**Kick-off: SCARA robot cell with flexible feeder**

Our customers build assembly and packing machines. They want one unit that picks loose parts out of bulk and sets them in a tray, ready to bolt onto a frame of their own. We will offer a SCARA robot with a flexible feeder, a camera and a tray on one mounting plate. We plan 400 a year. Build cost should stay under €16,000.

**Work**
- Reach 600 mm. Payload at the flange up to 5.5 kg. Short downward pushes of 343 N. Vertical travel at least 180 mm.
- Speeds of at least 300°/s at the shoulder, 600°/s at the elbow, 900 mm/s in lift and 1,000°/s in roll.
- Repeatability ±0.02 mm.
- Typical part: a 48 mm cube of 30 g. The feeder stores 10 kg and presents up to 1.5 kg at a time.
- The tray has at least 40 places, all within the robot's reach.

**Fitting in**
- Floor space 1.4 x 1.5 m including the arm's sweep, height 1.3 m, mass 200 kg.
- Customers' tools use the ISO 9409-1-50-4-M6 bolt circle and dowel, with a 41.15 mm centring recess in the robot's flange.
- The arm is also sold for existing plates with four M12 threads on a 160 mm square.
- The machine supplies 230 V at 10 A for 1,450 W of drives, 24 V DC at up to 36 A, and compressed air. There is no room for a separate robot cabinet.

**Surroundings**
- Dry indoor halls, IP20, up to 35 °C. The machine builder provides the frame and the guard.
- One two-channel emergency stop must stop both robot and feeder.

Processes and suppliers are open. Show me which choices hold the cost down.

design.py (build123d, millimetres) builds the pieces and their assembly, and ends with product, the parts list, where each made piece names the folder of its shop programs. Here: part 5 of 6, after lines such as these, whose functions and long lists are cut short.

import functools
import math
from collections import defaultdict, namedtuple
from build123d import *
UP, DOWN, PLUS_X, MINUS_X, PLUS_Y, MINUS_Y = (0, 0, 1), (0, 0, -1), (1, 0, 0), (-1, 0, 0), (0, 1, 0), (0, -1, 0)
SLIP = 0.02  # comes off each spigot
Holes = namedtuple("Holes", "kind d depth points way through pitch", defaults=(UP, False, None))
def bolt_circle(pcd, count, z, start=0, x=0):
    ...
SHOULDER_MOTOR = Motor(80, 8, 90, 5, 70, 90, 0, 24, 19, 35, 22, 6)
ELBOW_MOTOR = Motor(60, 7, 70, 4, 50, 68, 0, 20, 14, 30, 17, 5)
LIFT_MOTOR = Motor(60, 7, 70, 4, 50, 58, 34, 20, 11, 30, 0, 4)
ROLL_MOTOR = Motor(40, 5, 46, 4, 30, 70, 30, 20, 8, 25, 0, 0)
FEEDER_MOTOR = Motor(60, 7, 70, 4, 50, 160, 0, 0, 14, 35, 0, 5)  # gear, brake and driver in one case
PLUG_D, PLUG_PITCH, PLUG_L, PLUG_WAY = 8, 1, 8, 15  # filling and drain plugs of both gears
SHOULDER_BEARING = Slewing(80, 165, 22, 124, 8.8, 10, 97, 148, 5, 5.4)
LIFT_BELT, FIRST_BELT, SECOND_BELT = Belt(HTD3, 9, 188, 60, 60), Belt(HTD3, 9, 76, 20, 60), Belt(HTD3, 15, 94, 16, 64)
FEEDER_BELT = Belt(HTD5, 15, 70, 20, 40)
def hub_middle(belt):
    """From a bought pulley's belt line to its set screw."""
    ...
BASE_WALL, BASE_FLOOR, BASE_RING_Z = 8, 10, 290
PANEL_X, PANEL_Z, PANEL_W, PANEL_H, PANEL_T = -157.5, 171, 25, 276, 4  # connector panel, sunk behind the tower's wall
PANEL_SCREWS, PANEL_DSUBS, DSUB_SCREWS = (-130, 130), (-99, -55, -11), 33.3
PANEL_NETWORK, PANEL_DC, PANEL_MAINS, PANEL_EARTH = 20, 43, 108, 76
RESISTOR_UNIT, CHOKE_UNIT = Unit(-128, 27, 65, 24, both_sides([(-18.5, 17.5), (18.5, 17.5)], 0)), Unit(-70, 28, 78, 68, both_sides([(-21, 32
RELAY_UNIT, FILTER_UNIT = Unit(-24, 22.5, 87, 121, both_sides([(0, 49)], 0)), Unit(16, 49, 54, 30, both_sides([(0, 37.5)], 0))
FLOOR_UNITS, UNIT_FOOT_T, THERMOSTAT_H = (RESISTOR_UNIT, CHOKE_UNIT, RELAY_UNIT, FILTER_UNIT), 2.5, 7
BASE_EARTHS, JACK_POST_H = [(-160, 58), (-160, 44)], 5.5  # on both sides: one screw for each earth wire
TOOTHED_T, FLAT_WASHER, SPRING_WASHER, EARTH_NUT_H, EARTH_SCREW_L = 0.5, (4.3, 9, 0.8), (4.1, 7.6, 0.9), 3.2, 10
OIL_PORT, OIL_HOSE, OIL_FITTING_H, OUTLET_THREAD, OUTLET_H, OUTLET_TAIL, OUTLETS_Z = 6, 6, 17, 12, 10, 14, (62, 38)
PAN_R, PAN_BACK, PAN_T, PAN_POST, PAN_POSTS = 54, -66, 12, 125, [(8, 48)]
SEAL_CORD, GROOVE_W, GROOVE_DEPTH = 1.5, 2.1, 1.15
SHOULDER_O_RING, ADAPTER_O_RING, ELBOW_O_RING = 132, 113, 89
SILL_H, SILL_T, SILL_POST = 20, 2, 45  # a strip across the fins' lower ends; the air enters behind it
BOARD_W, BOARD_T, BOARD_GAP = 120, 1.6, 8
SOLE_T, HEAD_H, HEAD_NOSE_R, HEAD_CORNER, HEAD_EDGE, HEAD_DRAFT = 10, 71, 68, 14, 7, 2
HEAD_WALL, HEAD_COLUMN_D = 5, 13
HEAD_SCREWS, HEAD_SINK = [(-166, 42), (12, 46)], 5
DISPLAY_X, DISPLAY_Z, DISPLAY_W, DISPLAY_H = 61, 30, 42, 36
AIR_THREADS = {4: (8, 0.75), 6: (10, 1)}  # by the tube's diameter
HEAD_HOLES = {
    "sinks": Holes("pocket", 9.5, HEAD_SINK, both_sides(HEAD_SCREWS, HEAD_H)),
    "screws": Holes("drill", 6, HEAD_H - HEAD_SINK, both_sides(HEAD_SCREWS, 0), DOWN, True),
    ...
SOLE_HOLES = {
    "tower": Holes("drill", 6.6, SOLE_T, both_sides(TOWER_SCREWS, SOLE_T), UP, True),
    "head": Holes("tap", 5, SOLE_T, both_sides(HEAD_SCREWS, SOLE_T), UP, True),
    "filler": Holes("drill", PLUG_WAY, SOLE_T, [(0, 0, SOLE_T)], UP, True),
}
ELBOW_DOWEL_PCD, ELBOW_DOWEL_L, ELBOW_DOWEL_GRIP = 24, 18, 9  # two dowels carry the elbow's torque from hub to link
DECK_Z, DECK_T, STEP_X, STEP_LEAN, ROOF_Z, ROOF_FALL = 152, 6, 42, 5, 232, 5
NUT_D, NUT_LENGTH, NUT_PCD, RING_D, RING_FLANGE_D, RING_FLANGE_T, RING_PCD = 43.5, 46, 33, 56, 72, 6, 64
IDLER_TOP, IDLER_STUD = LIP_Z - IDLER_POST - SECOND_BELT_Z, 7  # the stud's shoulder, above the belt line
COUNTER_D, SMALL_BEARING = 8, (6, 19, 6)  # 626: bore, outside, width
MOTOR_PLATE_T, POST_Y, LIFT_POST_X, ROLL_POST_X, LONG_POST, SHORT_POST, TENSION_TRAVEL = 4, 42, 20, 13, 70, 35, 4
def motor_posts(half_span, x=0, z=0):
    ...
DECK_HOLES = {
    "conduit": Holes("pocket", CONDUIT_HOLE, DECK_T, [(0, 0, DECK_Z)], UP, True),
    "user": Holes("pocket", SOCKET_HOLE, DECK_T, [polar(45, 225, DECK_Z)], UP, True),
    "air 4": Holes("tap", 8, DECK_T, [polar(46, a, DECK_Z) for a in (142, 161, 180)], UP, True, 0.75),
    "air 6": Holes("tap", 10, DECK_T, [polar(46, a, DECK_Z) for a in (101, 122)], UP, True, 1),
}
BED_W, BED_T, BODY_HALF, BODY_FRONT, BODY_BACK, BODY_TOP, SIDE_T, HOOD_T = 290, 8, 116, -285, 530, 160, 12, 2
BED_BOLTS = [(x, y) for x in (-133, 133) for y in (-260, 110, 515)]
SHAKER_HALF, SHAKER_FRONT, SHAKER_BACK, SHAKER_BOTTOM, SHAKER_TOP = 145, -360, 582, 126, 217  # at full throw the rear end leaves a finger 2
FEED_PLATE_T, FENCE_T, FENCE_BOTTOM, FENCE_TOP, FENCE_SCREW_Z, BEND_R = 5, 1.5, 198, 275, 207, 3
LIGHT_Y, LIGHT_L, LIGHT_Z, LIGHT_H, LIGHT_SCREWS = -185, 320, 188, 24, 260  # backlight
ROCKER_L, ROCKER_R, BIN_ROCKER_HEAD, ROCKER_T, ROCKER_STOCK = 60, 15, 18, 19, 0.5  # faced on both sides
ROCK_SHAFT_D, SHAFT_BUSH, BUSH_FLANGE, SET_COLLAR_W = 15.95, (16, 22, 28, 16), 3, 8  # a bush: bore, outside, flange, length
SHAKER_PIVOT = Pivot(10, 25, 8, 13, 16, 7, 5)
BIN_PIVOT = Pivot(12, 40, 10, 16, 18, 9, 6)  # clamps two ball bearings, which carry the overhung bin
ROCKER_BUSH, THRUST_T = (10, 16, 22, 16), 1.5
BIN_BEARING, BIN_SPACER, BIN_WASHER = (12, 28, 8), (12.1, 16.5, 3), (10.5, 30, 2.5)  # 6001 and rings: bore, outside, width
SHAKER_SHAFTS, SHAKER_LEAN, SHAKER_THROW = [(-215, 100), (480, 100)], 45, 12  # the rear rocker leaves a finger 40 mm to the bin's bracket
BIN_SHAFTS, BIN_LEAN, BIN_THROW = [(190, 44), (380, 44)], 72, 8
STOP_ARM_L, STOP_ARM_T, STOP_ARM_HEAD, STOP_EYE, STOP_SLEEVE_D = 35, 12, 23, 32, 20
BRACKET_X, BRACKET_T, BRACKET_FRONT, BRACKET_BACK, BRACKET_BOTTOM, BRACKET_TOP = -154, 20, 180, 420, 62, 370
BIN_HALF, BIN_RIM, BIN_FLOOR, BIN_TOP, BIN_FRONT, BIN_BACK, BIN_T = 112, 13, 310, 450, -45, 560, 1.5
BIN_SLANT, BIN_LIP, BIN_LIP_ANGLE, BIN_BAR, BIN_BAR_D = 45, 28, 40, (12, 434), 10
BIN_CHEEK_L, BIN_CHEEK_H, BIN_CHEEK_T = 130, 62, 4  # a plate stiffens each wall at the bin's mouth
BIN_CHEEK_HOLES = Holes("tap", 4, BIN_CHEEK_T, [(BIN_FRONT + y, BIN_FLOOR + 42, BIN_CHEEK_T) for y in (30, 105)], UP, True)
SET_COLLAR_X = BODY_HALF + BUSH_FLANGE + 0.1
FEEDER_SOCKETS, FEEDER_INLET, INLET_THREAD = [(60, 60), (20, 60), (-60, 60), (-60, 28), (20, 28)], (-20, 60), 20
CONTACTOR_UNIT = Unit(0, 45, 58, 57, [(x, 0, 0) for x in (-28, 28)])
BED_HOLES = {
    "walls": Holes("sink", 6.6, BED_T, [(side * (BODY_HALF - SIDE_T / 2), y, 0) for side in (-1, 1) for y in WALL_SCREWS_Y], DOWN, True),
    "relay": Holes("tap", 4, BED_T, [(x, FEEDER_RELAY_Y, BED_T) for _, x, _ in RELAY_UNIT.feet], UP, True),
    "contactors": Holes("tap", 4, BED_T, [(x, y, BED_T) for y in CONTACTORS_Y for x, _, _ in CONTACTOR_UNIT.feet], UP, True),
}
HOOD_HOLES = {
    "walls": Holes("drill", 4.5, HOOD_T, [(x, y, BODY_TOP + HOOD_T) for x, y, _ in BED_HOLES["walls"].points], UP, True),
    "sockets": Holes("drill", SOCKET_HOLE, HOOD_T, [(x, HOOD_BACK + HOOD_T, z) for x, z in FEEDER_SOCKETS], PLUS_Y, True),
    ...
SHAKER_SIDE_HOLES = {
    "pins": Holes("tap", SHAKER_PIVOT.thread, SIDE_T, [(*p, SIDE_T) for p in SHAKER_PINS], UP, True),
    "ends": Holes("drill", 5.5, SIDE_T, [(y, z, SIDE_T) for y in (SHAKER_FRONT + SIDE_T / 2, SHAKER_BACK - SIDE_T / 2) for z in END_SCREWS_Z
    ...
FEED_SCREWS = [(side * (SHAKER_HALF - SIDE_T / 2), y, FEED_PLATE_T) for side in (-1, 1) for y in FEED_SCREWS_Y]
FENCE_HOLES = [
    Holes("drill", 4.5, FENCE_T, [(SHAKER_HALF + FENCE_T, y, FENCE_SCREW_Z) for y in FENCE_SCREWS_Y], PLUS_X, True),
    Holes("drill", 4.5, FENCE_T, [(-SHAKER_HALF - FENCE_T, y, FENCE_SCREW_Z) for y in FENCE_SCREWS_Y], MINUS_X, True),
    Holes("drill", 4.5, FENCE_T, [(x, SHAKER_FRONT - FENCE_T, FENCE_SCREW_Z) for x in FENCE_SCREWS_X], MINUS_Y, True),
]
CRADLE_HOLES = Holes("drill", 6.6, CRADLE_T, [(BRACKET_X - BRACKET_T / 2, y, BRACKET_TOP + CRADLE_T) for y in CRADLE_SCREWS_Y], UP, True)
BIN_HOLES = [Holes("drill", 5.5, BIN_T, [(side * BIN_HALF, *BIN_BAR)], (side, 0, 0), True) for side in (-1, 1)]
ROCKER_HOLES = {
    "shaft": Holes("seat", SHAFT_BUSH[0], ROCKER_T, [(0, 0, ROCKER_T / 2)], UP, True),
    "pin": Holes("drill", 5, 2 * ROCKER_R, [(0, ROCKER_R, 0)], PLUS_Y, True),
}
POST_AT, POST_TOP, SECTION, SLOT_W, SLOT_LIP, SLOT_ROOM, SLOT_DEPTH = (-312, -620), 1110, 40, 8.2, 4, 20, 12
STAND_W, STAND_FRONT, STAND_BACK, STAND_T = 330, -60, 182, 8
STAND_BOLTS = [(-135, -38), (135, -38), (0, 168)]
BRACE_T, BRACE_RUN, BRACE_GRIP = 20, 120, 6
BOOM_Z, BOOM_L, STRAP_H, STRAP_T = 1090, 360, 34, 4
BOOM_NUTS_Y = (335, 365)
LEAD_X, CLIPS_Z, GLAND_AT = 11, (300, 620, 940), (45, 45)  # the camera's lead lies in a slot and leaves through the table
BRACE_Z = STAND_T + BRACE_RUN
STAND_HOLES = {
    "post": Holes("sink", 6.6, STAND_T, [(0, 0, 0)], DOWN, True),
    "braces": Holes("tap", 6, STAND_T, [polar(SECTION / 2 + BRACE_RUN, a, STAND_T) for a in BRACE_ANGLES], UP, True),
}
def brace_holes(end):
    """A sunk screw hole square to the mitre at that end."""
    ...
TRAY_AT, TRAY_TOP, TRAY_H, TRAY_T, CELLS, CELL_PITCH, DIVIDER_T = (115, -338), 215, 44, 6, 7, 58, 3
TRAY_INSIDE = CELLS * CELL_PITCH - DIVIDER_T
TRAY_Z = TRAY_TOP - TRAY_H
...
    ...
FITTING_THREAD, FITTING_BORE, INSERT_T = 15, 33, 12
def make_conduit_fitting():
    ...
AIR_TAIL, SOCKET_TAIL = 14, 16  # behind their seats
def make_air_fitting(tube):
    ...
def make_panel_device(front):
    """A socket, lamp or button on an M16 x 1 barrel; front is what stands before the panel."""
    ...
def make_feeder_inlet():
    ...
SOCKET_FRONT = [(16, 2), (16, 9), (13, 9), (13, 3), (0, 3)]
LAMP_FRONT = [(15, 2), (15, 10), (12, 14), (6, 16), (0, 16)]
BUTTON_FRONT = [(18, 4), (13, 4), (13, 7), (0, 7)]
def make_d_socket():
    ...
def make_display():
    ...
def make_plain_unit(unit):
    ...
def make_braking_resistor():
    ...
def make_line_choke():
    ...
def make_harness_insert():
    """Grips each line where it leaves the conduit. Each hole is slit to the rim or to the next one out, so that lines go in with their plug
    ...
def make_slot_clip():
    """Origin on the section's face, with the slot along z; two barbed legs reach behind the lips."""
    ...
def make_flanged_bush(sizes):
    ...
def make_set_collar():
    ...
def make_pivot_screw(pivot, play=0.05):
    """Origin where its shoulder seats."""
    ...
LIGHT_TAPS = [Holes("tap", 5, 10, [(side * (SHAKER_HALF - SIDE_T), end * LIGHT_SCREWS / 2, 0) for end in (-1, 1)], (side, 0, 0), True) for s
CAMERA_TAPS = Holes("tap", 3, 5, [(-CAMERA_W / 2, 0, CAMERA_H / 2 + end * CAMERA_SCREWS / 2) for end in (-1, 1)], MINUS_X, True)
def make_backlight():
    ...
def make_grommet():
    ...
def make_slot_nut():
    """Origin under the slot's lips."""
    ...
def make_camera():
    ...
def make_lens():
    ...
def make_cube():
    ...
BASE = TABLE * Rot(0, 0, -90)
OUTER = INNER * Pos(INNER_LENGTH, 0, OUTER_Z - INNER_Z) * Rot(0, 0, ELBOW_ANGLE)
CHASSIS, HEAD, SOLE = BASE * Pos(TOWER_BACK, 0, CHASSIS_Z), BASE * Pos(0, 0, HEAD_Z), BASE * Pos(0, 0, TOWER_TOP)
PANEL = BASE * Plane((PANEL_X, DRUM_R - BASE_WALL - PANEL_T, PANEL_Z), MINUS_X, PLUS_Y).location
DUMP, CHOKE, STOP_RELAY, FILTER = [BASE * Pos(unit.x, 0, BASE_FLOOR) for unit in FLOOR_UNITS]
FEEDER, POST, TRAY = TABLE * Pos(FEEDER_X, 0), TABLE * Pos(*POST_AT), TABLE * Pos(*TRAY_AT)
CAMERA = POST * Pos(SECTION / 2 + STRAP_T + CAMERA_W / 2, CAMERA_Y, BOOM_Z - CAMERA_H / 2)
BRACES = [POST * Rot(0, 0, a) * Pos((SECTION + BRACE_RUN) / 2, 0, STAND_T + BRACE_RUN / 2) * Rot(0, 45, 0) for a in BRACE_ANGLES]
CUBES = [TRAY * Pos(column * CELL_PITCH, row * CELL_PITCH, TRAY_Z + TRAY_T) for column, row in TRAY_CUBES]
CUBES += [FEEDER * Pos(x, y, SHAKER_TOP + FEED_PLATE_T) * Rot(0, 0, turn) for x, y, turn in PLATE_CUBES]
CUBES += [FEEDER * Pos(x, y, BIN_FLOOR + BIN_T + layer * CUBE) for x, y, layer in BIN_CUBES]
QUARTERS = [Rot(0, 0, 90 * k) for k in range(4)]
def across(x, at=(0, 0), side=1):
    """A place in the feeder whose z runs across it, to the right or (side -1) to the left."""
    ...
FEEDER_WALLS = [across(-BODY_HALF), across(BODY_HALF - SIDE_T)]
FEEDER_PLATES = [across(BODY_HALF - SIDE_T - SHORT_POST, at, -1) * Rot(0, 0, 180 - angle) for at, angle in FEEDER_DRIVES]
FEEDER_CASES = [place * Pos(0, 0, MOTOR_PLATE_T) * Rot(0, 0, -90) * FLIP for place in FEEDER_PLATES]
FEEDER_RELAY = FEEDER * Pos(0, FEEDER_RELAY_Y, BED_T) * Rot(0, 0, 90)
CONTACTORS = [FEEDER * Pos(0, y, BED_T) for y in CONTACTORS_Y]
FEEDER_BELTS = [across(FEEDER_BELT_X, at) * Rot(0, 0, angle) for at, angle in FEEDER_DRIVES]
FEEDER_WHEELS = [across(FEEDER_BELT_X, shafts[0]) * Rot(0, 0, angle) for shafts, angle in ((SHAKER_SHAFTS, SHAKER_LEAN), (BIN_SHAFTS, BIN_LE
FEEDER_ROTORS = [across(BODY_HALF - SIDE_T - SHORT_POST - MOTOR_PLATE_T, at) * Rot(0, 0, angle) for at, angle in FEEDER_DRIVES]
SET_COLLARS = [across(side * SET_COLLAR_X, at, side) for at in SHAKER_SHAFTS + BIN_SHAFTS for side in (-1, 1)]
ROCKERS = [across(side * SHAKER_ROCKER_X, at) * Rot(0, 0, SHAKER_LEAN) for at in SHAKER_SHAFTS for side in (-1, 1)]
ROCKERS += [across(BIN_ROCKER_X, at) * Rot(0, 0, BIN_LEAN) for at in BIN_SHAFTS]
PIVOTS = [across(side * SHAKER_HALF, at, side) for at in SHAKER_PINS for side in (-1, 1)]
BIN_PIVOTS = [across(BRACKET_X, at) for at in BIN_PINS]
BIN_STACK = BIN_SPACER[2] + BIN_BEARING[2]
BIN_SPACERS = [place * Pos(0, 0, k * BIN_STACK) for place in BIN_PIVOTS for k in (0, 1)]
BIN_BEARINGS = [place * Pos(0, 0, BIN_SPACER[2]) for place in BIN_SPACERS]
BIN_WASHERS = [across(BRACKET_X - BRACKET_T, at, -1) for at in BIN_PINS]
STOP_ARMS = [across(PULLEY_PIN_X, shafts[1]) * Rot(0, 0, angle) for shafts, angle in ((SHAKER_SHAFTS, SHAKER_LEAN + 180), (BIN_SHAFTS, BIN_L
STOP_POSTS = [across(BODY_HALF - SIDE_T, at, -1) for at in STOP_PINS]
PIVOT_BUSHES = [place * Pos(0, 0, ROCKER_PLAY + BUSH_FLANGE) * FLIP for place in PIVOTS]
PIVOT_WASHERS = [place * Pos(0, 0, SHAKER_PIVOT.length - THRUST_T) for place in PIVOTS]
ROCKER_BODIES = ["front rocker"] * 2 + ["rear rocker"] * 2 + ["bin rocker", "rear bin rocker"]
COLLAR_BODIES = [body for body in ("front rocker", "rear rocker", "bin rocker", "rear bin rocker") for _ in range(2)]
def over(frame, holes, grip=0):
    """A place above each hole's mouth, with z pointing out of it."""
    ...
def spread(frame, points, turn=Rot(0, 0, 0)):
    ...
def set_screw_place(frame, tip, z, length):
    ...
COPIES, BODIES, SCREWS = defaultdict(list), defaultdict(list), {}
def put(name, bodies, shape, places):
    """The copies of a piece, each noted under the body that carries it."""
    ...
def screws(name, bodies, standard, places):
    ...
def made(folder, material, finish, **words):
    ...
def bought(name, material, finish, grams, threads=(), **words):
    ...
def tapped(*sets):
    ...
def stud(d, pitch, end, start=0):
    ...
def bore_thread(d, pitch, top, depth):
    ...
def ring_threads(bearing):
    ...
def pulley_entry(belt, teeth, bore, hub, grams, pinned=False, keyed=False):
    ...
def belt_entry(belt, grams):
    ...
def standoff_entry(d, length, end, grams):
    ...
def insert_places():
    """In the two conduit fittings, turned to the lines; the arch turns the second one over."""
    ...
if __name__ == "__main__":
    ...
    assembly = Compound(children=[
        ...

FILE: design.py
        *put("Braking resistor", "base", make_braking_resistor(), DUMP),  # Braking resistor
        *screws("Resistor screw", "base", "ISO4762 M4x10", spread(DUMP * Pos(0, 0, UNIT_FOOT_T), RESISTOR_UNIT.feet)),  # Resistor screw
        *put("Line filter", "base", make_plain_unit(FILTER_UNIT), FILTER),  # Line filter
        *put("Line choke", "base", make_line_choke(), CHOKE),  # Line choke
        *put("Safety relay", "base", make_plain_unit(RELAY_UNIT), [STOP_RELAY, FEEDER_RELAY]),  # Safety relay
        *screws("Unit screw", "base", "ISO4762 M4x10",
                [p for unit in FLOOR_UNITS[1:] for p in spread(BASE * Pos(unit.x, 0, BASE_FLOOR + UNIT_FOOT_T), unit.feet)]),  # Unit screw
        *screws("Feeder relay screw", "base", "ISO4762 M4x10", over(FEEDER, BED_HOLES["relay"], UNIT_FOOT_T)),  # Feeder relay screw
        *put("Signal socket", "base", make_d_socket(), spread(PANEL, [(0, y, PANEL_T) for y in PANEL_DSUBS])),  # Signal socket
        *put("Jack post", "base", make_jack_post(), over(PANEL, PANEL_HOLES["sockets"], 1)),  # Jack post
        *put("Mains inlet", "base", make_panel_device(SOCKET_FRONT), PANEL * Pos(0, PANEL_MAINS, PANEL_T)),  # Mains inlet
        *put("DC inlet", "base", make_panel_device(SOCKET_FRONT), PANEL * Pos(0, PANEL_DC, PANEL_T)),  # DC inlet
        *put("Data socket", "base", make_panel_device(SOCKET_FRONT), [PANEL * Pos(0, PANEL_NETWORK, PANEL_T), over(FEEDER, HOOD_HOLES["sockets"])[0]]),  # Data socket
        *put("Panel nut", "base", make_nut(16, 19, 3), spread(PANEL, [(0, y, -3) for y in (PANEL_MAINS, PANEL_DC, PANEL_NETWORK)])),  # Panel nut
        *put("Housing sole", "base", make_housing_sole(), SOLE),  # Housing sole
        *screws("Sole screw", "base", "ISO4762 M6x20", over(SOLE, SOLE_HOLES["tower"])),  # Sole screw
        *put("Connector housing", "base", make_connector_housing(), HEAD),  # Connector housing
        *screws("Housing screw", "base", "ISO4762 M5x75", over(SOLE, SOLE_HOLES["head"], HEAD_H - HEAD_SINK)),  # Housing screw
        *put("Status display", "base", make_display(), HEAD * Plane((DISPLAY_X, 0, DISPLAY_Z), PLUS_Y, PLUS_X).location),  # Status display
        *put("Status lamp", "base", make_panel_device(LAMP_FRONT), over(HEAD, HEAD_HOLES["lamp"])),  # Status lamp
        *put("Brake release button", "base", make_panel_device(BUTTON_FRONT), over(HEAD, HEAD_HOLES["button"])),  # Brake release button
        *put("User socket", ["base", "outer link"], make_panel_device(SOCKET_FRONT), over(HEAD, HEAD_HOLES["user"]) + over(OUTER, DECK_HOLES["user"])),  # User socket
        *put("Housing nut", "base", make_nut(16, 19, 3), [over(HEAD, HEAD_HOLES[device], -HEAD_WALL - 3)[0] for device in ("lamp", "button", "user")]),  # Housing nut
        *put("Deck nut", "outer link", make_nut(16, 19, 3), over(OUTER, DECK_HOLES["user"], -DECK_T - 3)),  # Deck nut
        *put("Small air fitting", ["base"] * 3 + ["outer link"] * 3, make_air_fitting(4),
             over(HEAD, HEAD_HOLES["air 4"]) + over(OUTER, DECK_HOLES["air 4"])),  # Small air fitting
        *put("Large air fitting", ["base"] * 2 + ["outer link"] * 2, make_air_fitting(6),
             over(HEAD, HEAD_HOLES["air 6"]) + over(OUTER, DECK_HOLES["air 6"])),  # Large air fitting
        *put("Conduit fitting", ["base", "outer link"], make_conduit_fitting(),
             over(HEAD, HEAD_HOLES["conduit"]) + over(OUTER, DECK_HOLES["conduit"])),  # Conduit fitting

        *put("Conduit nut", ["base", "outer link"], make_nut(40, 46, 6),
             over(HEAD, HEAD_HOLES["conduit"], -HEAD_HOLES["conduit"].depth - 6) + over(OUTER, DECK_HOLES["conduit"], -DECK_T - 6)),  # Conduit nut
        *put("Harness insert", ["base", "outer link"], make_harness_insert(), insert_places()),  # Harness insert
        *put("Feeder bed", "base", make_feeder_bed(), FEEDER),  # Feeder bed
        *screws("Bed bolt", "base", "ISO4762 M8x20", spread(FEEDER * Pos(0, 0, BED_T), BED_BOLTS)),  # Bed bolt
        *put("Feeder wall", "base", make_feeder_wall(), FEEDER_WALLS),  # Feeder wall
        *screws("Wall screw", "base", "ISO10642 M6x20", over(FEEDER, BED_HOLES["walls"])),  # Wall screw
        *put("Shaft bush", "base", make_flanged_bush(SHAFT_BUSH), [place * Pos(0, 0, BODY_HALF - SET_COLLAR_X) for place in SET_COLLARS]),  # Shaft bush
        *put("Shaker shaft", ["front rocker", "rear rocker"], make_shaker_shaft(), [across(0, at) * Rot(0, 0, SHAKER_LEAN) for at in SHAKER_SHAFTS]),  # Shaker shaft
        *put("Bin shaft", ["bin rocker", "rear bin rocker"], make_bin_shaft(), [across(0, at) * Rot(0, 0, BIN_LEAN) for at in BIN_SHAFTS]),  # Bin shaft
        *put("Set collar", COLLAR_BODIES, make_set_collar(), SET_COLLARS),  # Set collar
        *screws("Set collar screw", COLLAR_BODIES, "ISO4026 M4x5",
                [set_screw_place(place, ROCK_SHAFT_D / 2, SET_COLLAR_W / 2, 5) for place in SET_COLLARS]),  # Set collar screw
        *put("Rocker", ROCKER_BODIES[:4], make_rocker(), ROCKERS[:4]),  # Rocker
        *put("Bin rocker", ROCKER_BODIES[4:], make_bin_rocker(), ROCKERS[4:]),  # Bin rocker
        *put("Rocker pin", ROCKER_BODIES, make_ring(3, 5, 2 * ROCKER_R - 2), [over(place, ROCKER_HOLES["pin"], 1 - 2 * ROCKER_R)[0] for place in ROCKERS]),  # Rocker pin
        *put("Rocker bush", ROCKER_BODIES[:4], make_flanged_bush(ROCKER_BUSH), PIVOT_BUSHES),  # Rocker bush
        *put("Thrust washer", "shaker", make_ring(SHAKER_PIVOT.d + 0.1, ROCKER_BUSH[2], THRUST_T), PIVOT_WASHERS),  # Thrust washer
        *put("Pivot screw", "shaker", make_pivot_screw(SHAKER_PIVOT), PIVOTS),  # Pivot screw
        *put("Bin bearing outer ring", COLLAR_BODIES[4:], make_ball_bearing_ring(BIN_BEARING, 17.1, 1), BIN_BEARINGS),  # Bin bearing outer ring
        *put("Bin bearing inner ring", "bin", make_ball_bearing_ring(BIN_BEARING, 17.1, -1), BIN_BEARINGS),  # Bin bearing inner ring
        *put("Bin spacer", "bin", make_ring(*BIN_SPACER), BIN_SPACERS),  # Bin spacer
        *put("Bin pivot screw", "bin", make_pivot_screw(BIN_PIVOT, SLIP), [place * Pos(0, 0, 2 * BIN_STACK - BIN_PIVOT.length) for place in BIN_PIVOTS]),  # Bin pivot screw
        *put("Bin pivot washer", "bin", make_ring(*BIN_WASHER), BIN_WASHERS),  # Bin pivot washer
        *put("Bin pivot nut", "bin", make_nut(BIN_PIVOT.thread, 16, 8.4), [place * Pos(0, 0, BIN_WASHER[2]) for place in BIN_WASHERS]),  # Bin pivot nut
        *put("Stop arm", ["rear rocker", "rear bin rocker"], make_stop_arm(), STOP_ARMS),  # Stop arm
        *put("Stop arm pin", ["rear rocker", "rear bin rocker"], make_ring(3, 5, 2 * ROCKER_R - 2),
             [over(place, ROCKER_HOLES["pin"], 1 - 2 * ROCKER_R)[0] for place in STOP_ARMS]),  # Stop arm pin
        *put("Stop screw", "base", make_pivot_screw(SHAKER_PIVOT), STOP_POSTS),  # Stop screw
        *put("Stop sleeve", "base", make_ring(SHAKER_PIVOT.d - 0.3, STOP_SLEEVE_D, SHAKER_PIVOT.length), STOP_POSTS),  # Stop sleeve
        *put("Feeder motor post", "base", make_standoff(5, 10, SHORT_POST, 8),
             [p for place in FEEDER_PLATES for p in spread(place, motor_posts(LIFT_POST_X, 0, -SHORT_POST))]),  # Feeder motor post
        *screws("Feeder plate screw", "base", "ISO4762 M5x12",
                [p for place in FEEDER_PLATES for p in spread(place, motor_posts(LIFT_POST_X, 0, MOTOR_PLATE_T))]),  # Feeder plate screw
        *put("Feeder motor", "base", make_motor_case(FEEDER_MOTOR), FEEDER_CASES),  # Feeder motor
        *screws("Feeder motor screw", "base", "ISO4762 M4x12",
                [p for place in FEEDER_PLATES for p in over(place, motor_plate_holes(FEEDER_MOTOR), FEEDER_MOTOR.flange)]),  # Feeder motor screw
        *put("Feeder motor shaft", ["shaker rotor", "bin rotor"], make_motor_rotor(FEEDER_MOTOR), FEEDER_ROTORS),  # Feeder motor shaft
        *put("Feeder key", ["shaker rotor", "bin rotor"], make_key(FEEDER_MOTOR), [place * key_place(FEEDER_MOTOR) for place in FEEDER_ROTORS]),  # Feeder key
        *put("Feeder motor pulley", ["shaker rotor", "bin rotor"], make_pulley(FEEDER_BELT, FEEDER_BELT.driver, FEEDER_MOTOR.shaft, 26, key=FEEDER_MOTOR.key),
             FEEDER_BELTS),  # Feeder motor pulley
        *screws("Feeder set screw", ["shaker rotor", "bin rotor"], "ISO4026 M4x5",
                [set_screw_place(place, FEEDER_MOTOR.shaft / 2, hub_middle(FEEDER_BELT), 5) for place in FEEDER_BELTS]),  # Feeder set screw
        *put("Rocker pulley", ["front rocker", "bin rocker"], make_pulley(FEEDER_BELT, FEEDER_BELT.driven, SHAFT_BUSH[0], 2 * ROCKER_R, ROCKER_HOLES["pin"].d),
             FEEDER_WHEELS),  # Rocker pulley
        *put("Pulley pin", ["front rocker", "bin rocker"], make_ring(3, 5, 2 * ROCKER_R - 2),
             [over(place * Pos(0, 0, hub_middle(FEEDER_BELT)), ROCKER_HOLES["pin"], 1 - 2 * ROCKER_R)[0] for place in FEEDER_WHEELS]),  # Pulley pin
        *put("Feeder belt", "base", make_belt(FEEDER_BELT), FEEDER_BELTS),  # Feeder belt
        *put("Feeder hood", "base", make_feeder_hood(), FEEDER),  # Feeder hood
        *screws("Hood screw", "base", "ISO7380 M4x10", over(FEEDER, HOOD_HOLES["walls"])),  # Hood screw
        *screws("Hood front screw", "base", "ISO7380 M4x10", over(FEEDER, HOOD_HOLES["front"])),  # Hood front screw
        *put("Feeder lamp", "base", make_panel_device(BUTTON_FRONT), over(FEEDER, HOOD_HOLES["lamp"])),  # Feeder lamp
        *put("Stop socket", "base", make_panel_device(SOCKET_FRONT), over(FEEDER, HOOD_HOLES["sockets"])[1]),  # Stop socket
        *put("Fuse holder", "base", make_panel_device(BUTTON_FRONT), over(FEEDER, HOOD_HOLES["sockets"])[2]),  # Fuse holder
        *put("Motor fuse holder", "base", make_panel_device(BUTTON_FRONT), over(FEEDER, HOOD_HOLES["sockets"])[3:]),  # Motor fuse holder
        *put("Feeder inlet", "base", make_feeder_inlet(), over(FEEDER, HOOD_HOLES["inlet"])),  # Feeder inlet
        *put("Inlet nut", "base", make_nut(INLET_THREAD, 24, 4), over(FEEDER, HOOD_HOLES["inlet"], -HOOD_T - 4)),  # Inlet nut
        *put("Feeder contactor", "base", make_plain_unit(CONTACTOR_UNIT), CONTACTORS),  # Feeder contactor
        *screws("Contactor screw", "base", "ISO4762 M4x10", over(FEEDER, BED_HOLES["contactors"], UNIT_FOOT_T)),  # Contactor screw
        *put("Hood nut", "base", make_nut(16, 19, 3), [p for holes in ("sockets", "lamp") for p in over(FEEDER, HOOD_HOLES[holes], -HOOD_T - 3)]),  # Hood nut
        *put("Grommet", "base", make_grommet(), over(FEEDER, HOOD_HOLES["grommet"])),  # Grommet
        *put("Shaker side", "shaker", make_shaker_side(), [across(-SHAKER_HALF), across(SHAKER_HALF - SIDE_T)]),  # Shaker side
        *put("Shaker end", "shaker", make_shaker_end(), [FEEDER * Plane.XZ.offset(-y).location for y in (SHAKER_FRONT + SIDE_T, SHAKER_BACK)]),  # Shaker end
        *put("Backlight", "shaker", make_backlight(), FEEDER * Pos(0, LIGHT_Y, LIGHT_Z)),  # Backlight
        *screws("Shaker screw", "shaker", "ISO7380 M5x20",
                [across(side * SHAKER_HALF, p[:2], side) for side in (-1, 1) for p in SHAKER_SIDE_HOLES["ends"].points + SHAKER_SIDE_HOLES["light"].points]),  # Shaker screw
        *put("Feed plate", "shaker", make_feed_plate(), FEEDER * Pos(0, 0, SHAKER_TOP)),  # Feed plate
        *screws("Feed plate screw", "shaker", "ISO7380 M4x12", spread(FEEDER * Pos(0, 0, SHAKER_TOP), FEED_SCREWS)),  # Feed plate screw
        *put("Fence side", "shaker", make_fence_side(), [across(SHAKER_HALF), across(-SHAKER_HALF - FENCE_T)]),  # Fence side
        *put("Fence front", "shaker", make_fence_front(), FEEDER * Plane.XZ.offset(-SHAKER_FRONT).location),  # Fence front
        *screws("Fence screw", "shaker", "ISO7380 M4x10", [place for holes in FENCE_HOLES for place in over(FEEDER, holes)]),  # Fence screw
        *put("Bin bracket", "bin", make_bin_bracket(), across(BRACKET_X - BRACKET_T)),  # Bin bracket
        *put("Bin cradle", "bin", make_bin_cradle(), FEEDER),  # Bin cradle
        *screws("Cradle screw", "bin", "ISO4762 M6x16", over(FEEDER, CRADLE_HOLES)),  # Cradle screw
        *put("Bin", "bin", make_bin(), FEEDER),  # Bin
        *put("Bin back", "bin", make_bin_back(), FEEDER * Plane.XZ.offset(-BIN_BACK).location),  # Bin back
        *put("Bin bar", "bin", make_bin_bar(), across(0, BIN_BAR)),  # Bin bar
        *screws("Bin bar screw", "bin", "ISO7380 M5x10", [over(FEEDER, holes)[0] for holes in BIN_HOLES]),  # Bin bar screw
        *put("Bin cheek", "bin", make_bin_cheek(), [across(-BIN_HALF - BIN_CHEEK_T), across(BIN_HALF)]),  # Bin cheek
        *screws("Cheek screw", "bin", "ISO7380 M4x6",
                [across(side * (BIN_HALF - BIN_T), p[:2], -side) for side in (-1, 1) for p in BIN_CHEEK_HOLES.points]),  # Cheek screw
        *put("Post stand", "base", make_post_stand(), POST),  # Post stand
        *screws("Stand bolt", "base", "ISO4762 M8x20", spread(POST * Pos(0, 0, STAND_T), STAND_BOLTS)),  # Stand bolt
        *put("Post", "base", make_post(), POST * Pos(0, 0, STAND_T)),  # Post
        *put("Slot clip", "base", make_slot_clip(), spread(POST, [(SECTION / 2, 0, z) for z in CLIPS_Z])),  # Slot clip
        *screws("Post screw", "base", "ISO10642 M6x25", over(POST, STAND_HOLES["post"])),  # Post screw
        *put("Brace", "base", make_brace(), BRACES),  # Brace
        *screws("Brace foot screw", "base", "ISO4762 M6x12", over(POST, STAND_HOLES["braces"], BRACE_GRIP)),  # Brace foot screw
        *screws("Brace head screw", "base", "ISO4762 M6x16", [over(place, brace_holes(-1)[1])[0] for place in BRACES[:2]]),  # Brace head screw
        *screws("Brace through screw", "base", "ISO4762 M6x60", over(BRACES[2], brace_holes(-1)[1])),  # Brace through screw
        *put("Brace nut", "base", make_nut(6, 10, 5.2), POST * Pos(0, -SECTION / 2 - STRAP_T, BRACE_Z) * Rot(90, 0, 0)),  # Brace nut
        *put("Slot nut", "base", make_slot_nut(),
             [POST * Plane((side * (SECTION / 2 - SLOT_LIP), 0, BRACE_Z), UP, (side, 0, 0)).location for side in (1, -1)]
             + [POST * Plane((SECTION / 2 - SLOT_LIP, y, BOOM_Z), PLUS_Y, PLUS_X).location for y in BOOM_NUTS_Y]),  # Slot nut
        *put("Post strap", "base", make_post_strap(), spread(POST, [(0, -SECTION / 2, z) for z in (BRACE_Z, BOOM_Z)], Rot(90, 0, 0))),  # Post strap
        *put("Boom", "base", make_boom(), POST * Pos(0, SECTION / 2, BOOM_Z) * Rot(-90, 0, 0)),  # Boom
        *screws("Boom screw", "base", "ISO4762 M6x60", POST * Pos(0, -SECTION / 2 - STRAP_T, BOOM_Z) * Rot(90, 0, 0)),  # Boom screw
        *put("Camera bracket", "base", make_camera_bracket(), POST * Plane((SECTION / 2, 0, BOOM_Z), PLUS_Y, PLUS_X).location),  # Camera bracket
        *screws("Camera bracket screw", "base", "ISO4762 M6x14",
                spread(POST, [(SECTION / 2 + STRAP_T, y, BOOM_Z) for y in BOOM_NUTS_Y], Rot(0, 90, 0))),  # Camera bracket screw
        *put("Camera", "base", make_camera(), CAMERA),  # Camera
        *put("Lens", "base", make_lens(), CAMERA),  # Lens
        *screws("Camera screw", "base", "ISO4762 M3x8", over(CAMERA, CAMERA_TAPS, STRAP_T)),  # Camera screw
        *put("Pedestal floor", "base", make_pedestal_floor(), TRAY),  # Pedestal floor
        *put("Pedestal washer", "base", make_ring(8.4, 30, 2), spread(TRAY * Pos(0, 0, TRAY_T), PEDESTAL_BOLTS)),  # Pedestal washer
        *screws("Pedestal bolt", "base", "ISO4762 M8x20", spread(TRAY * Pos(0, 0, TRAY_T + 2), PEDESTAL_BOLTS)),  # Pedestal bolt
        *put("Pedestal side", "base", make_pedestal_side(), [TRAY * turn * Plane.XZ.offset(PEDESTAL_W / 2 - TRAY_T).location for turn in QUARTERS]),  # Pedestal side
        *put("Tray floor", "base", make_tray_floor(), TRAY * Pos(0, 0, TRAY_Z)),  # Tray floor
        *put("Tray wall", "base", make_tray_wall(), [TRAY * Pos(0, 0, TRAY_Z) * turn * Plane.XZ.offset(TRAY_INSIDE / 2).location for turn in QUARTERS]),  # Tray wall
        *put("Tray divider", "base", make_tray_divider(),
             [TRAY * Rot(0, 0, turn) * Pos(0, y, (TRAY_Z + TRAY_T + TRAY_TOP) / 2) * Rot(tip, 0, 0) for turn, tip in ((0, 90), (90, -90)) for y in DIVIDERS]),  # Tray divider
        *put("Cube", ["base"] * len(TRAY_CUBES) + ["shaker"] * len(PLATE_CUBES) + ["bin"] * len(BIN_CUBES), make_cube(), CUBES),  # Cube
    ])

    WHITE, CAST, BAR, STEEL, STAINLESS = "#eeeef2 paint", "aluminium A356", "aluminium 6061-T6", "mild steel S235", "stainless steel 304"
    SHOULDER_SERVO = "AC servo motor 200 V 750 W, 2.4 N m, 6000 rpm, 80 mm flange, with absolute encoder"
    ELBOW_SERVO = "AC servo motor 200 V 400 W, 1.27 N m, 6500 rpm, 60 mm flange, with absolute encoder"
    LIFT_SERVO = "AC servo motor 200 V 200 W, 0.64 N m, 60 mm flange, with spring-applied brake and absolute encoder"
    ROLL_SERVO = "AC servo motor 200 V 100 W, 0.32 N m, 40 mm flange, with spring-applied brake and absolute encoder"
    FEEDER_SERVO = "servo gear motor 24 V 100 W with built-in driver, encoder and spring-applied brake, 15 to 1, 4.3 N m"
    SHOULDER_REDUCER = "strain wave reducer, cup set size 32 with Oldham coupling, 19 mm input bore, 80 to 1, 118 N m"
    ELBOW_REDUCER = "strain wave reducer, cup set size 25 with Oldham coupling, 14 mm input bore, 50 to 1, 39 N m"
    SHOULDER_ROLLERS = "sealed bolted crossed roller bearing 80 x 165 x 22, static 50.9 kN"
    ELBOW_ROLLERS = "sealed bolted crossed roller bearing 35 x 95 x 15, through holes in both rings, static 22.3 kN"
    BALL_SCREW = "ball screw 20 x 20, hollow splined shaft with rotary nut"
    BALL_SPLINE = "rotary ball spline nut 20 with support bearing"
    BELT_ROLLER = "belt tension roller 16 x 17, two sealed ball rows, on an M5 stud"
    PANEL_NUT = bought("panel nut M16 x 1", "brass", "nickel", 3, bore_thread(16, 1, 3, 3))
    SPRING_PIN = bought("spring pin ISO 8752 5 x 28", "spring steel", "black steel", 2.8)
    SHOULDER_SCREW = bought("shoulder screw ISO 7379 10 x 25, M8, with locking patch", "steel", "black steel", 30, stud(8, 1.25, -SHAKER_PIVOT.reach))

    pieces = {
        "Base": made("base", CAST, WHITE),
        "Inner link": made("inner_link", CAST, WHITE),
        "Outer link": made("outer_link", CAST, WHITE),
        "Front cover": made("front_cover", "ABS V0", "#eeeef2 plastic"),
        "Rear cover": made("rear_cover", CAST, WHITE),
        "Connector housing": made("connector_housing", CAST, WHITE),
        "Housing sole": made("housing_sole", BAR, "black anodised aluminium"),
        "Chassis": made("chassis", "aluminium 6063-T6", "#b4b4b8 anodised aluminium"),
        "Chassis sill": made("chassis_sill", "aluminium 5052-H32", "#b4b4b8 anodised aluminium"),
        "Connector panel": made("connector_panel", STAINLESS, "stainless steel"),
        "Control board": made("control_board", "FR4", "green plastic"),
        "Amplifier board": made("amplifier_board", "FR4", "green plastic"),
        "Shoulder housing": made("shoulder_housing", BAR, "aluminium"),
        "Shoulder adapter": made("shoulder_adapter", BAR, "aluminium"),
        "Drip pan": made("drip_pan", BAR, "aluminium"),
        "Shoulder hub": made("shoulder_hub", "steel C45", "blackened steel"),
        "Shoulder clamp ring": made("shoulder_clamp_ring", STEEL, "blackened steel"),
        "Elbow housing": made("elbow_housing", BAR, "aluminium"),
        "Elbow hub": made("elbow_hub", "steel C45", "blackened steel"),
        "Elbow clamp ring": made("elbow_clamp_ring", STEEL, "blackened steel"),
        "Elbow screw ring": made("elbow_screw_ring", STEEL, "blackened steel"),
        "Elbow buffer": made("elbow_buffer", "rubber NBR", "#e4e0c8 rubber"),
        "Elbow cap": made("elbow_cap", "aluminium 5052-H32", WHITE),
        "Nut plate": made("nut_plate", BAR, "aluminium"),
        "Idler post": made("idler_post", "free-cutting steel 11SMnPb30", "blackened steel"),
        "Motor plate": made("motor_plate", STEEL, "zinc steel"),
        "Roll motor plate": made("roll_motor_plate", STEEL, "zinc steel"),
        "Lift pulley": made("lift_pulley", BAR, "anodised aluminium"),
        "Roll pulley": made("roll_pulley", BAR, "anodised aluminium"),
        "Countershaft": made("countershaft", "steel C45", "blackened steel"),
        "Stroke collar": made("stroke_collar", "steel C45", "blackened steel"),
        "Bumper": made("bumper", "rubber NBR", "#b08a3c rubber"),
        "Tool flange": made("tool_flange", "steel C45", "blackened steel"),
        "Tool disc": made("tool_disc", BAR, "polished aluminium"),
        "Feeder bed": made("feeder_bed", STEEL, "zinc steel"),
        "Feeder wall": made("feeder_wall", BAR, "anodised aluminium"),
        "Feeder hood": made("feeder_hood", STAINLESS, "stainless steel"),
        "Shaker shaft": made("shaker_shaft", "stainless steel 303", "stainless steel"),
        "Bin shaft": made("bin_shaft", "stainless steel 303", "stainless steel"),
        "Rocker": made("rocker", BAR, "#d9661a paint"),
        "Bin rocker": made("bin_rocker", BAR, "#d9661a paint"),
        "Stop arm": made("stop_arm", BAR, "aluminium"),
        "Shaker side": made("shaker_side", BAR, "anodised aluminium"),
        "Shaker end": made("shaker_end", BAR, "anodised aluminium"),
        "Feed plate": made("feed_plate", "acetal (POM)", "#e8e8e0 plastic"),
        "Fence side": made("fence_side", STAINLESS, "stainless steel"),
        "Fence front": made("fence_front", STAINLESS, "stainless steel"),
        "Bin bracket": made("bin_bracket", BAR, "#17408b paint"),
        "Bin cradle": made("bin_cradle", STAINLESS, "stainless steel"),
        "Bin": made("bin", STAINLESS, "stainless steel"),
        "Bin back": made("bin_back", STAINLESS, "stainless steel"),
        "Bin cheek": made("bin_cheek", STAINLESS, "stainless steel"),
        "Bin bar": made("bin_bar", "stainless steel 303", "stainless steel"),
        "Table plate": made("table_plate", BAR, "anodised aluminium"),
        "Post stand": made("post_stand", STEEL, "zinc steel"),
        "Post": made("post", "aluminium 6063-T6", "anodised aluminium"),
        "Boom": made("boom", "aluminium 6063-T6", "anodised aluminium"),
        "Brace": made("brace", "aluminium 6063-T6", "anodised aluminium"),
        "Post strap": made("post_strap", STEEL, "zinc steel"),
        "Camera bracket": made("camera_bracket", STEEL, "zinc steel"),
        "Pedestal floor": made("pedestal_floor", "acrylic", "white plastic"),
        "Pedestal side": made("pedestal_side", "acrylic", "white plastic"),
        "Tray floor": made("tray_floor", "acrylic", "white plastic"),
        "Tray wall": made("tray_wall", "acrylic", "white plastic"),
        "Tray divider": made("tray_divider", "acrylic", "white plastic"),
        "Cube": bought("sample workpiece, hollow cube 48 mm", "ABS", "#c4142c plastic", 30, prop=True),
        "Shoulder motor": bought(SHOULDER_SERVO, "aluminium", "dark grey paint", 1600),
        "Shoulder rotor": bought(SHOULDER_SERVO, "steel", "bright steel", 650, bore_thread(5, 0.8, SHOULDER_MOTOR.reach, 12)),
        "Shoulder encoder": bought(SHOULDER_SERVO, "PBT-GF30", "black plastic", 90),
        "Elbow motor": bought(ELBOW_SERVO, "aluminium", "dark grey paint", 780),
        "Elbow rotor": bought(ELBOW_SERVO, "steel", "bright steel", 300, bore_thread(5, 0.8, ELBOW_MOTOR.reach, 12)),
        "Elbow encoder": bought(ELBOW_SERVO, "PBT-GF30", "black plastic", 60),
        "Lift motor": bought(LIFT_SERVO, "aluminium", "dark grey paint", 560),
        "Lift rotor": bought(LIFT_SERVO, "steel", "bright steel", 210, bore_thread(4, 0.7, LIFT_MOTOR.reach, 12)),
        "Lift brake": bought(LIFT_SERVO, "steel", "grey steel", 400),
        "Lift encoder": bought(LIFT_SERVO, "PBT-GF30", "black plastic", 60),
        "Roll motor": bought(ROLL_SERVO, "aluminium", "dark grey paint", 320),
        "Roll rotor": bought(ROLL_SERVO, "steel", "bright steel", 110),
        "Roll brake": bought(ROLL_SERVO, "steel", "grey steel", 210),
        "Roll encoder": bought(ROLL_SERVO, "PBT-GF30", "black plastic", 35),
        "Feeder motor": bought(FEEDER_SERVO, "aluminium", "dark grey paint", 1300),
        "Feeder motor shaft": bought(FEEDER_SERVO, "steel", "bright steel", 600),
        "Shoulder circular spline": bought(SHOULDER_REDUCER, "cast iron", "grey steel", 445),
        "Shoulder flexspline": bought(SHOULDER_REDUCER, "alloy steel", "bright steel", 178),
        "Shoulder wave generator": bought(SHOULDER_REDUCER, "bearing steel", "bright steel", 267),
        "Elbow circular spline": bought(ELBOW_REDUCER, "cast iron", "grey steel", 210),
        "Elbow flexspline": bought(ELBOW_REDUCER, "alloy steel", "bright steel", 84),
        "Elbow wave generator": bought(ELBOW_REDUCER, "bearing steel", "bright steel", 126),
        "Shoulder bearing outer ring": bought(SHOULDER_ROLLERS, "bearing steel", "bright steel", 1400),
        "Shoulder bearing inner ring": bought(SHOULDER_ROLLERS, "bearing steel", "bright steel", 1210, ring_threads(SHOULDER_BEARING)),
        "Elbow bearing outer ring": bought(ELBOW_ROLLERS, "bearing steel", "bright steel", 350),
        "Elbow bearing inner ring": bought(ELBOW_ROLLERS, "bearing steel", "bright steel", 270),
        "Counter bearing inner ring": {"bought": "BEARING 626"},
        "Counter bearing outer ring": {"bought": "BEARING 626"},
        "Bin bearing inner ring": {"bought": "BEARING 6001"},
        "Bin bearing outer ring": {"bought": "BEARING 6001"},
        "Idler roller": bought(BELT_ROLLER, "bearing steel", "bright steel", 17),
        "Idler stud": bought(BELT_ROLLER, "bearing steel", "bright steel", 11, stud(5, 0.8, IDLER_TOP + IDLER_STUD, IDLER_TOP)),
        "Idler washer": bought("heavy washer DIN 7349 5.3 x 15 x 2", "steel", "zinc steel", 2.4),
        "Shoulder seal": bought("radial shaft seal 22 x 35 x 7", "rubber NBR", "black rubber", 8),
        "Elbow seal": bought("radial shaft seal 17 x 28 x 6", "rubber NBR", "black rubber", 5),
        "Elbow output seal": bought("radial shaft seal 58 x 72 x 8", "rubber NBR", "black rubber", 22),
        "Drain plug": bought("taper screw plug DIN 906 M8 x 1, with sealing coat", "steel", "zinc steel", 2.5, stud(PLUG_D, PLUG_PITCH, -PLUG_L)),
        "Filler plug": bought("breather screw plug M8 x 1, with membrane and captive seal", "brass", "nickel", 9, stud(PLUG_D, PLUG_PITCH, -PLUG_L)),
        "Dipstick plug": bought("breather screw plug M8 x 1, with dipstick, membrane and captive seal", "brass", "nickel", 10, stud(PLUG_D, PLUG_PITCH, -PLUG_L)),
        "Oil fitting": bought("push-in fitting M6 for a 6 mm oil line, with gasket", "brass", "nickel", 10, stud(OIL_PORT, 1, -6)),
        "Oil outlet": bought("push-in bulkhead union M12 x 1 for a 6 mm oil line, port M8 x 1", "brass", "nickel", 19,
                             stud(OUTLET_THREAD, 1, -OUTLET_TAIL) + bore_thread(PLUG_D, PLUG_PITCH, OUTLET_H, PLUG_L + 1)),
        "Link plug": bought("push-in sealing plug for a 5.5 mm hole", "rubber NBR", "white rubber", 0.3),
        "Adapter O-ring": {"bought": f"ORING {ADAPTER_O_RING}x{SEAL_CORD}"},
        "Shoulder O-ring": {"bought": f"ORING {SHOULDER_O_RING}x{SEAL_CORD}"},
        "Elbow O-ring": {"bought": f"ORING {ELBOW_O_RING}x{SEAL_CORD}"},
        "Shoulder shim": bought("diamond-coated friction shim for gear size 32", "steel", "grey steel", 2),
        "Elbow shim": bought("diamond-coated friction shim for gear size 25", "steel", "grey steel", 1.3),
        "Shoulder key": bought("parallel key DIN 6885 B 6 x 6 x 12", "steel C45", "bright steel", 3.4),
        "Elbow key": bought("parallel key DIN 6885 B 5 x 5 x 12", "steel C45", "bright steel", 2.4),
        "Shaft end washer": bought("shaft end washer 5.3 x 25 x 2", "steel", "black steel", 7),
        "Lift key": bought("parallel key DIN 6885 B 4 x 4 x 12", "steel C45", "bright steel", 1.5),
        "Lift end washer": bought("shaft end washer 4.3 x 20 x 2", "steel", "black steel", 4.7),
        "Quill": bought(BALL_SCREW, "hardened shaft steel", "polished steel", 600),
        "Screw nut": bought(BALL_SCREW, "bearing steel", "bright steel", 380, tapped(Holes("tap", 4, 9, bolt_circle(NUT_PCD, 6, 0), DOWN))),
        "Screw nut ring": bought(BALL_SCREW, "bearing steel", "bright steel", 230),
        "Spline nut": bought(BALL_SPLINE, "bearing steel", "bright steel", 360, tapped(Holes("tap", 4, 9, bolt_circle(NUT_PCD, 6, NUT_LENGTH)))),
        "Spline nut ring": bought(BALL_SPLINE, "bearing steel", "bright steel", 230),
        "Lift motor pulley": pulley_entry(LIFT_BELT, LIFT_BELT.driver, LIFT_MOTOR.shaft, 24, 88, keyed=True),
        "Roll motor pulley": pulley_entry(FIRST_BELT, FIRST_BELT.driver, ROLL_MOTOR.shaft, 17, 11),
        "Large counter pulley": pulley_entry(FIRST_BELT, FIRST_BELT.driven, COUNTER_D, 24, 90, pinned=True),
        "Small counter pulley": pulley_entry(SECOND_BELT, SECOND_BELT.driver, COUNTER_D, 17, 9, pinned=True),
        "Feeder motor pulley": pulley_entry(FEEDER_BELT, FEEDER_BELT.driver, FEEDER_MOTOR.shaft, 26, 36, keyed=True),
        "Rocker pulley": pulley_entry(FEEDER_BELT, FEEDER_BELT.driven, SHAFT_BUSH[0], 2 * ROCKER_R, 155, pinned=True),
        "Lift belt": belt_entry(LIFT_BELT, 11),
        "First roll belt": belt_entry(FIRST_BELT, 4.5),
        "Second roll belt": belt_entry(SECOND_BELT, 9),

        "Feeder belt": belt_entry(FEEDER_BELT, 19),
        "Lift motor post": standoff_entry(5, LONG_POST, 8, 47),
        "Roll motor post": standoff_entry(5, SHORT_POST, 8, 23),
        "Feeder motor post": standoff_entry(5, SHORT_POST, 8, 23),
        "Board standoff": standoff_entry(3, BOARD_GAP, 5, 1.6),
        "Sill post": standoff_entry(3, SILL_POST, 6, 9),
        "Pan post": standoff_entry(4, PAN_POST, 8, 41),
        "Hub dowel": {"bought": "ISO2338 6x16"},
        "Elbow dowel": {"bought": f"ISO2338 6x{ELBOW_DOWEL_L}"},
        "Nut plate dowel": {"bought": "ISO2338 4x16"},
        "Tool dowel": {"bought": "ISO2338 6x12"},
        "Flange ball": {"bought": "BALL 3"},
        "Foot washer": {"bought": "ISO7089 M12"},
        "Pedestal washer": bought("mudguard washer 8.4 x 30 x 2", "steel", "zinc steel", 10),
        "Brace nut": {"bought": "ISO4032 M6"},
        "Lifting eye": bought("eye bolt DIN 580 M10", "steel", "zinc steel", 105, stud(10, 1.5, -17)),
        "Shoulder buffer": bought("urethane stop buffer 25 x 10 on an M6 stud", "steel", "black rubber", 14, stud(6, 1, -8)),
        "Seam strip": bought("EPDM edge strip 6 x 4, joined to a ring", "rubber EPDM", "black rubber", 25),
        "Conduit fitting": bought("swivel conduit fitting M40 x 1.5", "PA6", "black plastic", 50, stud(40, 1.5, -FITTING_THREAD)),
        "Conduit nut": bought("lock nut M40 x 1.5", "brass", "nickel", 28, bore_thread(40, 1.5, 6, 6)),
        "Small air fitting": bought("push-in bulkhead union for 4 mm tube, M8 x 0.75", "brass", "nickel", 7, stud(*AIR_THREADS[4], -AIR_TAIL)),
        "Large air fitting": bought("self-sealing push-in bulkhead union for 6 mm tube, M10 x 1", "brass", "nickel", 10, stud(*AIR_THREADS[6], -AIR_TAIL)),
        "Ejector": bought("vacuum ejector with 24 V 1 W valve, vacuum switch and through supply ports", "PBT-GF30", "grey plastic", 60),
        "Hose nipple": bought("push-in fitting M5 for 4 mm tube, with gasket", "brass", "nickel", 4, stud(5, 0.8, -4)),
        "Cup stem": bought("suction cup holder M5, 27 long, with gasket", "brass", "nickel", 13, stud(5, 0.8, 7)),
        "Suction cup": bought("bellows suction cup 20 mm", "rubber NBR", "black rubber", 1.3),
        "Braking resistor": bought("aluminium-clad braking resistor 39 ohm, size HS100, with thermostat", "aluminium", "gold anodised aluminium", 120),
        "Line filter": bought("mains filter 250 V 10 A, chassis mount", "steel", "nickel", 85),
        "Line choke": bought("line choke 4 mH 10 A", "steel", "dark grey paint", 1300),
        "Rectifier": bought("bridge rectifier GBJ2510, 1000 V 25 A", "epoxy", "black plastic", 7),
        "Safety relay": bought("safety relay 24 V, two channels with cross-fault detection, force-guided, 4 make paths of 8 A and 1 break path", "PA6", "yellow plastic", 210),
        "Feeder contactor": bought("miniature contactor, 3 poles of 20 A at 24 V DC and a mirror contact, coil 24 V 3 W with suppressor", "PA6", "grey plastic", 225),
        "Earth washer": bought("toothed lock washer DIN 6797 A 4.3", "stainless steel", "stainless steel", 0.1),
        "Jack post": bought("D-sub jack post, M3 stud, 4-40 UNC inside", "brass", "nickel", 0.9,
                            stud(3, 0.5, -PANEL_T - 1) + bore_thread(2.845, 0.635, JACK_POST_H, JACK_POST_H - 1)),
        "Earth tag": bought("bare ring terminal 2.5 mm2, M4", "copper", "tinned copper", 1.3),
        "Earth nut": {"bought": "ISO4032 M4"},
        "Earth screw": bought(f"socket cap screw M4 x {EARTH_SCREW_L} with captive lock and flat washers", "steel", "zinc steel", 2.4,
                              stud(4, 0.7, FLAT_WASHER[2] + SPRING_WASHER[2] - EARTH_SCREW_L)),
        "Stud washer": {"bought": "ISO7089 M4"},
        "Stud lock washer": bought("spring lock washer M4, DIN 127 B, 4.1 x 7.6 x 0.9", "spring steel", "zinc steel", 0.2),
        "Harness insert": bought("slit multi-hole strain relief insert for an M40 fitting, 15 holes", "rubber NBR", "black rubber", 9),
        "Table gland": {"bought": "GLAND M12"},
        "Slot clip": bought("cable clip for an 8 mm slot", "PP", "grey plastic", 0.3, flexible=True),
        "Power module": bought("three-phase power module 600 V 20 A with gate drivers and current sensors", "epoxy", "black plastic", 10),
        "Encoder battery": bought("encoder backup battery, primary lithium 3.6 V, with fuse and diode protection, in its holder", "ABS", "black plastic", 30),
        "Mains inlet": bought("panel connector M16, 3 poles, 250 V 16 A", "brass", "nickel", 20, stud(16, 1, -SOCKET_TAIL)),
        "DC inlet": bought("panel connector M16, 2 poles, 24 V 16 A", "brass", "nickel", 20, stud(16, 1, -SOCKET_TAIL)),
        "Feeder inlet": bought("panel power connector M23 on an M20 x 1.5 barrel, 6 poles, 24 V 28 A each", "brass", "nickel", 55, stud(INLET_THREAD, 1.5, -SOCKET_TAIL)),
        "Inlet nut": bought("lock nut M20 x 1.5", "brass", "nickel", 6, bore_thread(INLET_THREAD, 1.5, 4, 4)),
        "Fuse holder": bought("panel fuse holder M16 with a 2 A time-lag fuse 5 x 20", "PBT-GF30", "black plastic", 8, stud(16, 1, -SOCKET_TAIL)),
        "Motor fuse holder": bought("panel fuse holder M16, rated 16 A, with a 12.5 A time-lag fuse 5 x 20", "PBT-GF30", "black plastic", 8, stud(16, 1, -SOCKET_TAIL)),
        "Data socket": bought("panel connector M16, 8 poles, shielded", "brass", "nickel", 20, stud(16, 1, -SOCKET_TAIL)),
        "Stop socket": bought("panel connector M16, 4 poles", "brass", "nickel", 20, stud(16, 1, -SOCKET_TAIL)),
        "Feeder lamp": bought("LED signal lamp 16 mm, flat lens, 24 V 0.4 W", "PC", "white plastic", 8, stud(16, 1, -SOCKET_TAIL)),
        "User socket": bought("panel connector M16, 24 poles", "brass", "nickel", 20, stud(16, 1, -SOCKET_TAIL)),
        "Signal socket": bought("D-sub socket, high density, 26 poles", "steel", "nickel", 10),
        "Status lamp": bought("LED signal lamp 16 mm, 24 V 0.4 W", "PC", "#e8a060 plastic", 8, stud(16, 1, -SOCKET_TAIL)),
        "Brake release button": bought("panel push button 16 mm, 24 V 2 A", "brass", "nickel", 14, stud(16, 1, -SOCKET_TAIL)),
        "Status display": bought("two-digit LED panel display 5 V 0.3 W", "PC", "#303036 plastic", 20),
        "Panel nut": PANEL_NUT,
        "Housing nut": PANEL_NUT,
        "Deck nut": PANEL_NUT,
        "Hood nut": PANEL_NUT,
        "Shaft bush": bought("flanged sintered bush 16 x 22 x 16", "sintered bronze", "bronze", 24),
        "Rocker bush": bought("flanged sintered bush 10 x 16 x 16", "sintered bronze", "bronze", 17),
        "Set collar": bought("set collar 16 x 28 x 8", "steel", "zinc steel", 25, tapped(Holes("tap", 4, 6, [(14, 0, SET_COLLAR_W / 2)], PLUS_X))),
        "Rocker pin": SPRING_PIN,
        "Pulley pin": SPRING_PIN,
        "Stop arm pin": SPRING_PIN,
        "Counter pin": bought("spring pin ISO 8752 3 x 16", "spring steel", "black steel", 0.6),
        "Feeder key": bought("parallel key DIN 6885 B 5 x 5 x 12", "steel C45", "bright steel", 2.4),
        "Stop sleeve": bought("urethane buffer sleeve 10 x 20 x 25, 90 Shore A", "rubber", "#b08a3c rubber", 7),
        "Thrust washer": bought("thrust washer 10.1 x 22 x 1.5", "sintered bronze", "bronze", 3),
        "Pivot screw": SHOULDER_SCREW,
        "Stop screw": SHOULDER_SCREW,
        "Bin pivot screw": bought("shoulder screw ISO 7379 12 x 40, M10, with locking patch", "steel", "black steel", 61, stud(10, 1.5, -BIN_PIVOT.reach)),
        "Bin spacer": bought("ground bearing spacer 12.1 x 16.5 x 3", "steel", "bright steel", 2.3),
        "Bin pivot washer": bought("large washer ISO 7093 10.5 x 30 x 2.5", "steel", "zinc steel", 12),
        "Bin pivot nut": {"bought": "ISO4032 M10"},
        "Backlight": bought("LED backlight panel 266 x 320, 24 V 20 W", "aluminium", "white plastic", 1500, tapped(*LIGHT_TAPS)),
        "Grommet": bought("rubber grommet 8 x 12 for 2 mm sheet", "rubber", "black rubber", 0.8),
        "Slot nut": bought("slot nut M6 for an 8 mm slot", "steel", "zinc steel", 9, bore_thread(6, 1, 0, 6)),
        "Camera": bought("machine vision camera, 2 megapixels, C-mount, power over Ethernet 3 W", "aluminium", "black paint", 90,
                         tapped(CAMERA_TAPS, Holes("tap", 25.4, 6, [(0, 0, 0)], DOWN, False, 0.794))),
        "Lens": bought("C-mount lens 16 mm", "aluminium", "black paint", 60, stud(25.4, 0.794, 4)),
        **SCREWS,
    }
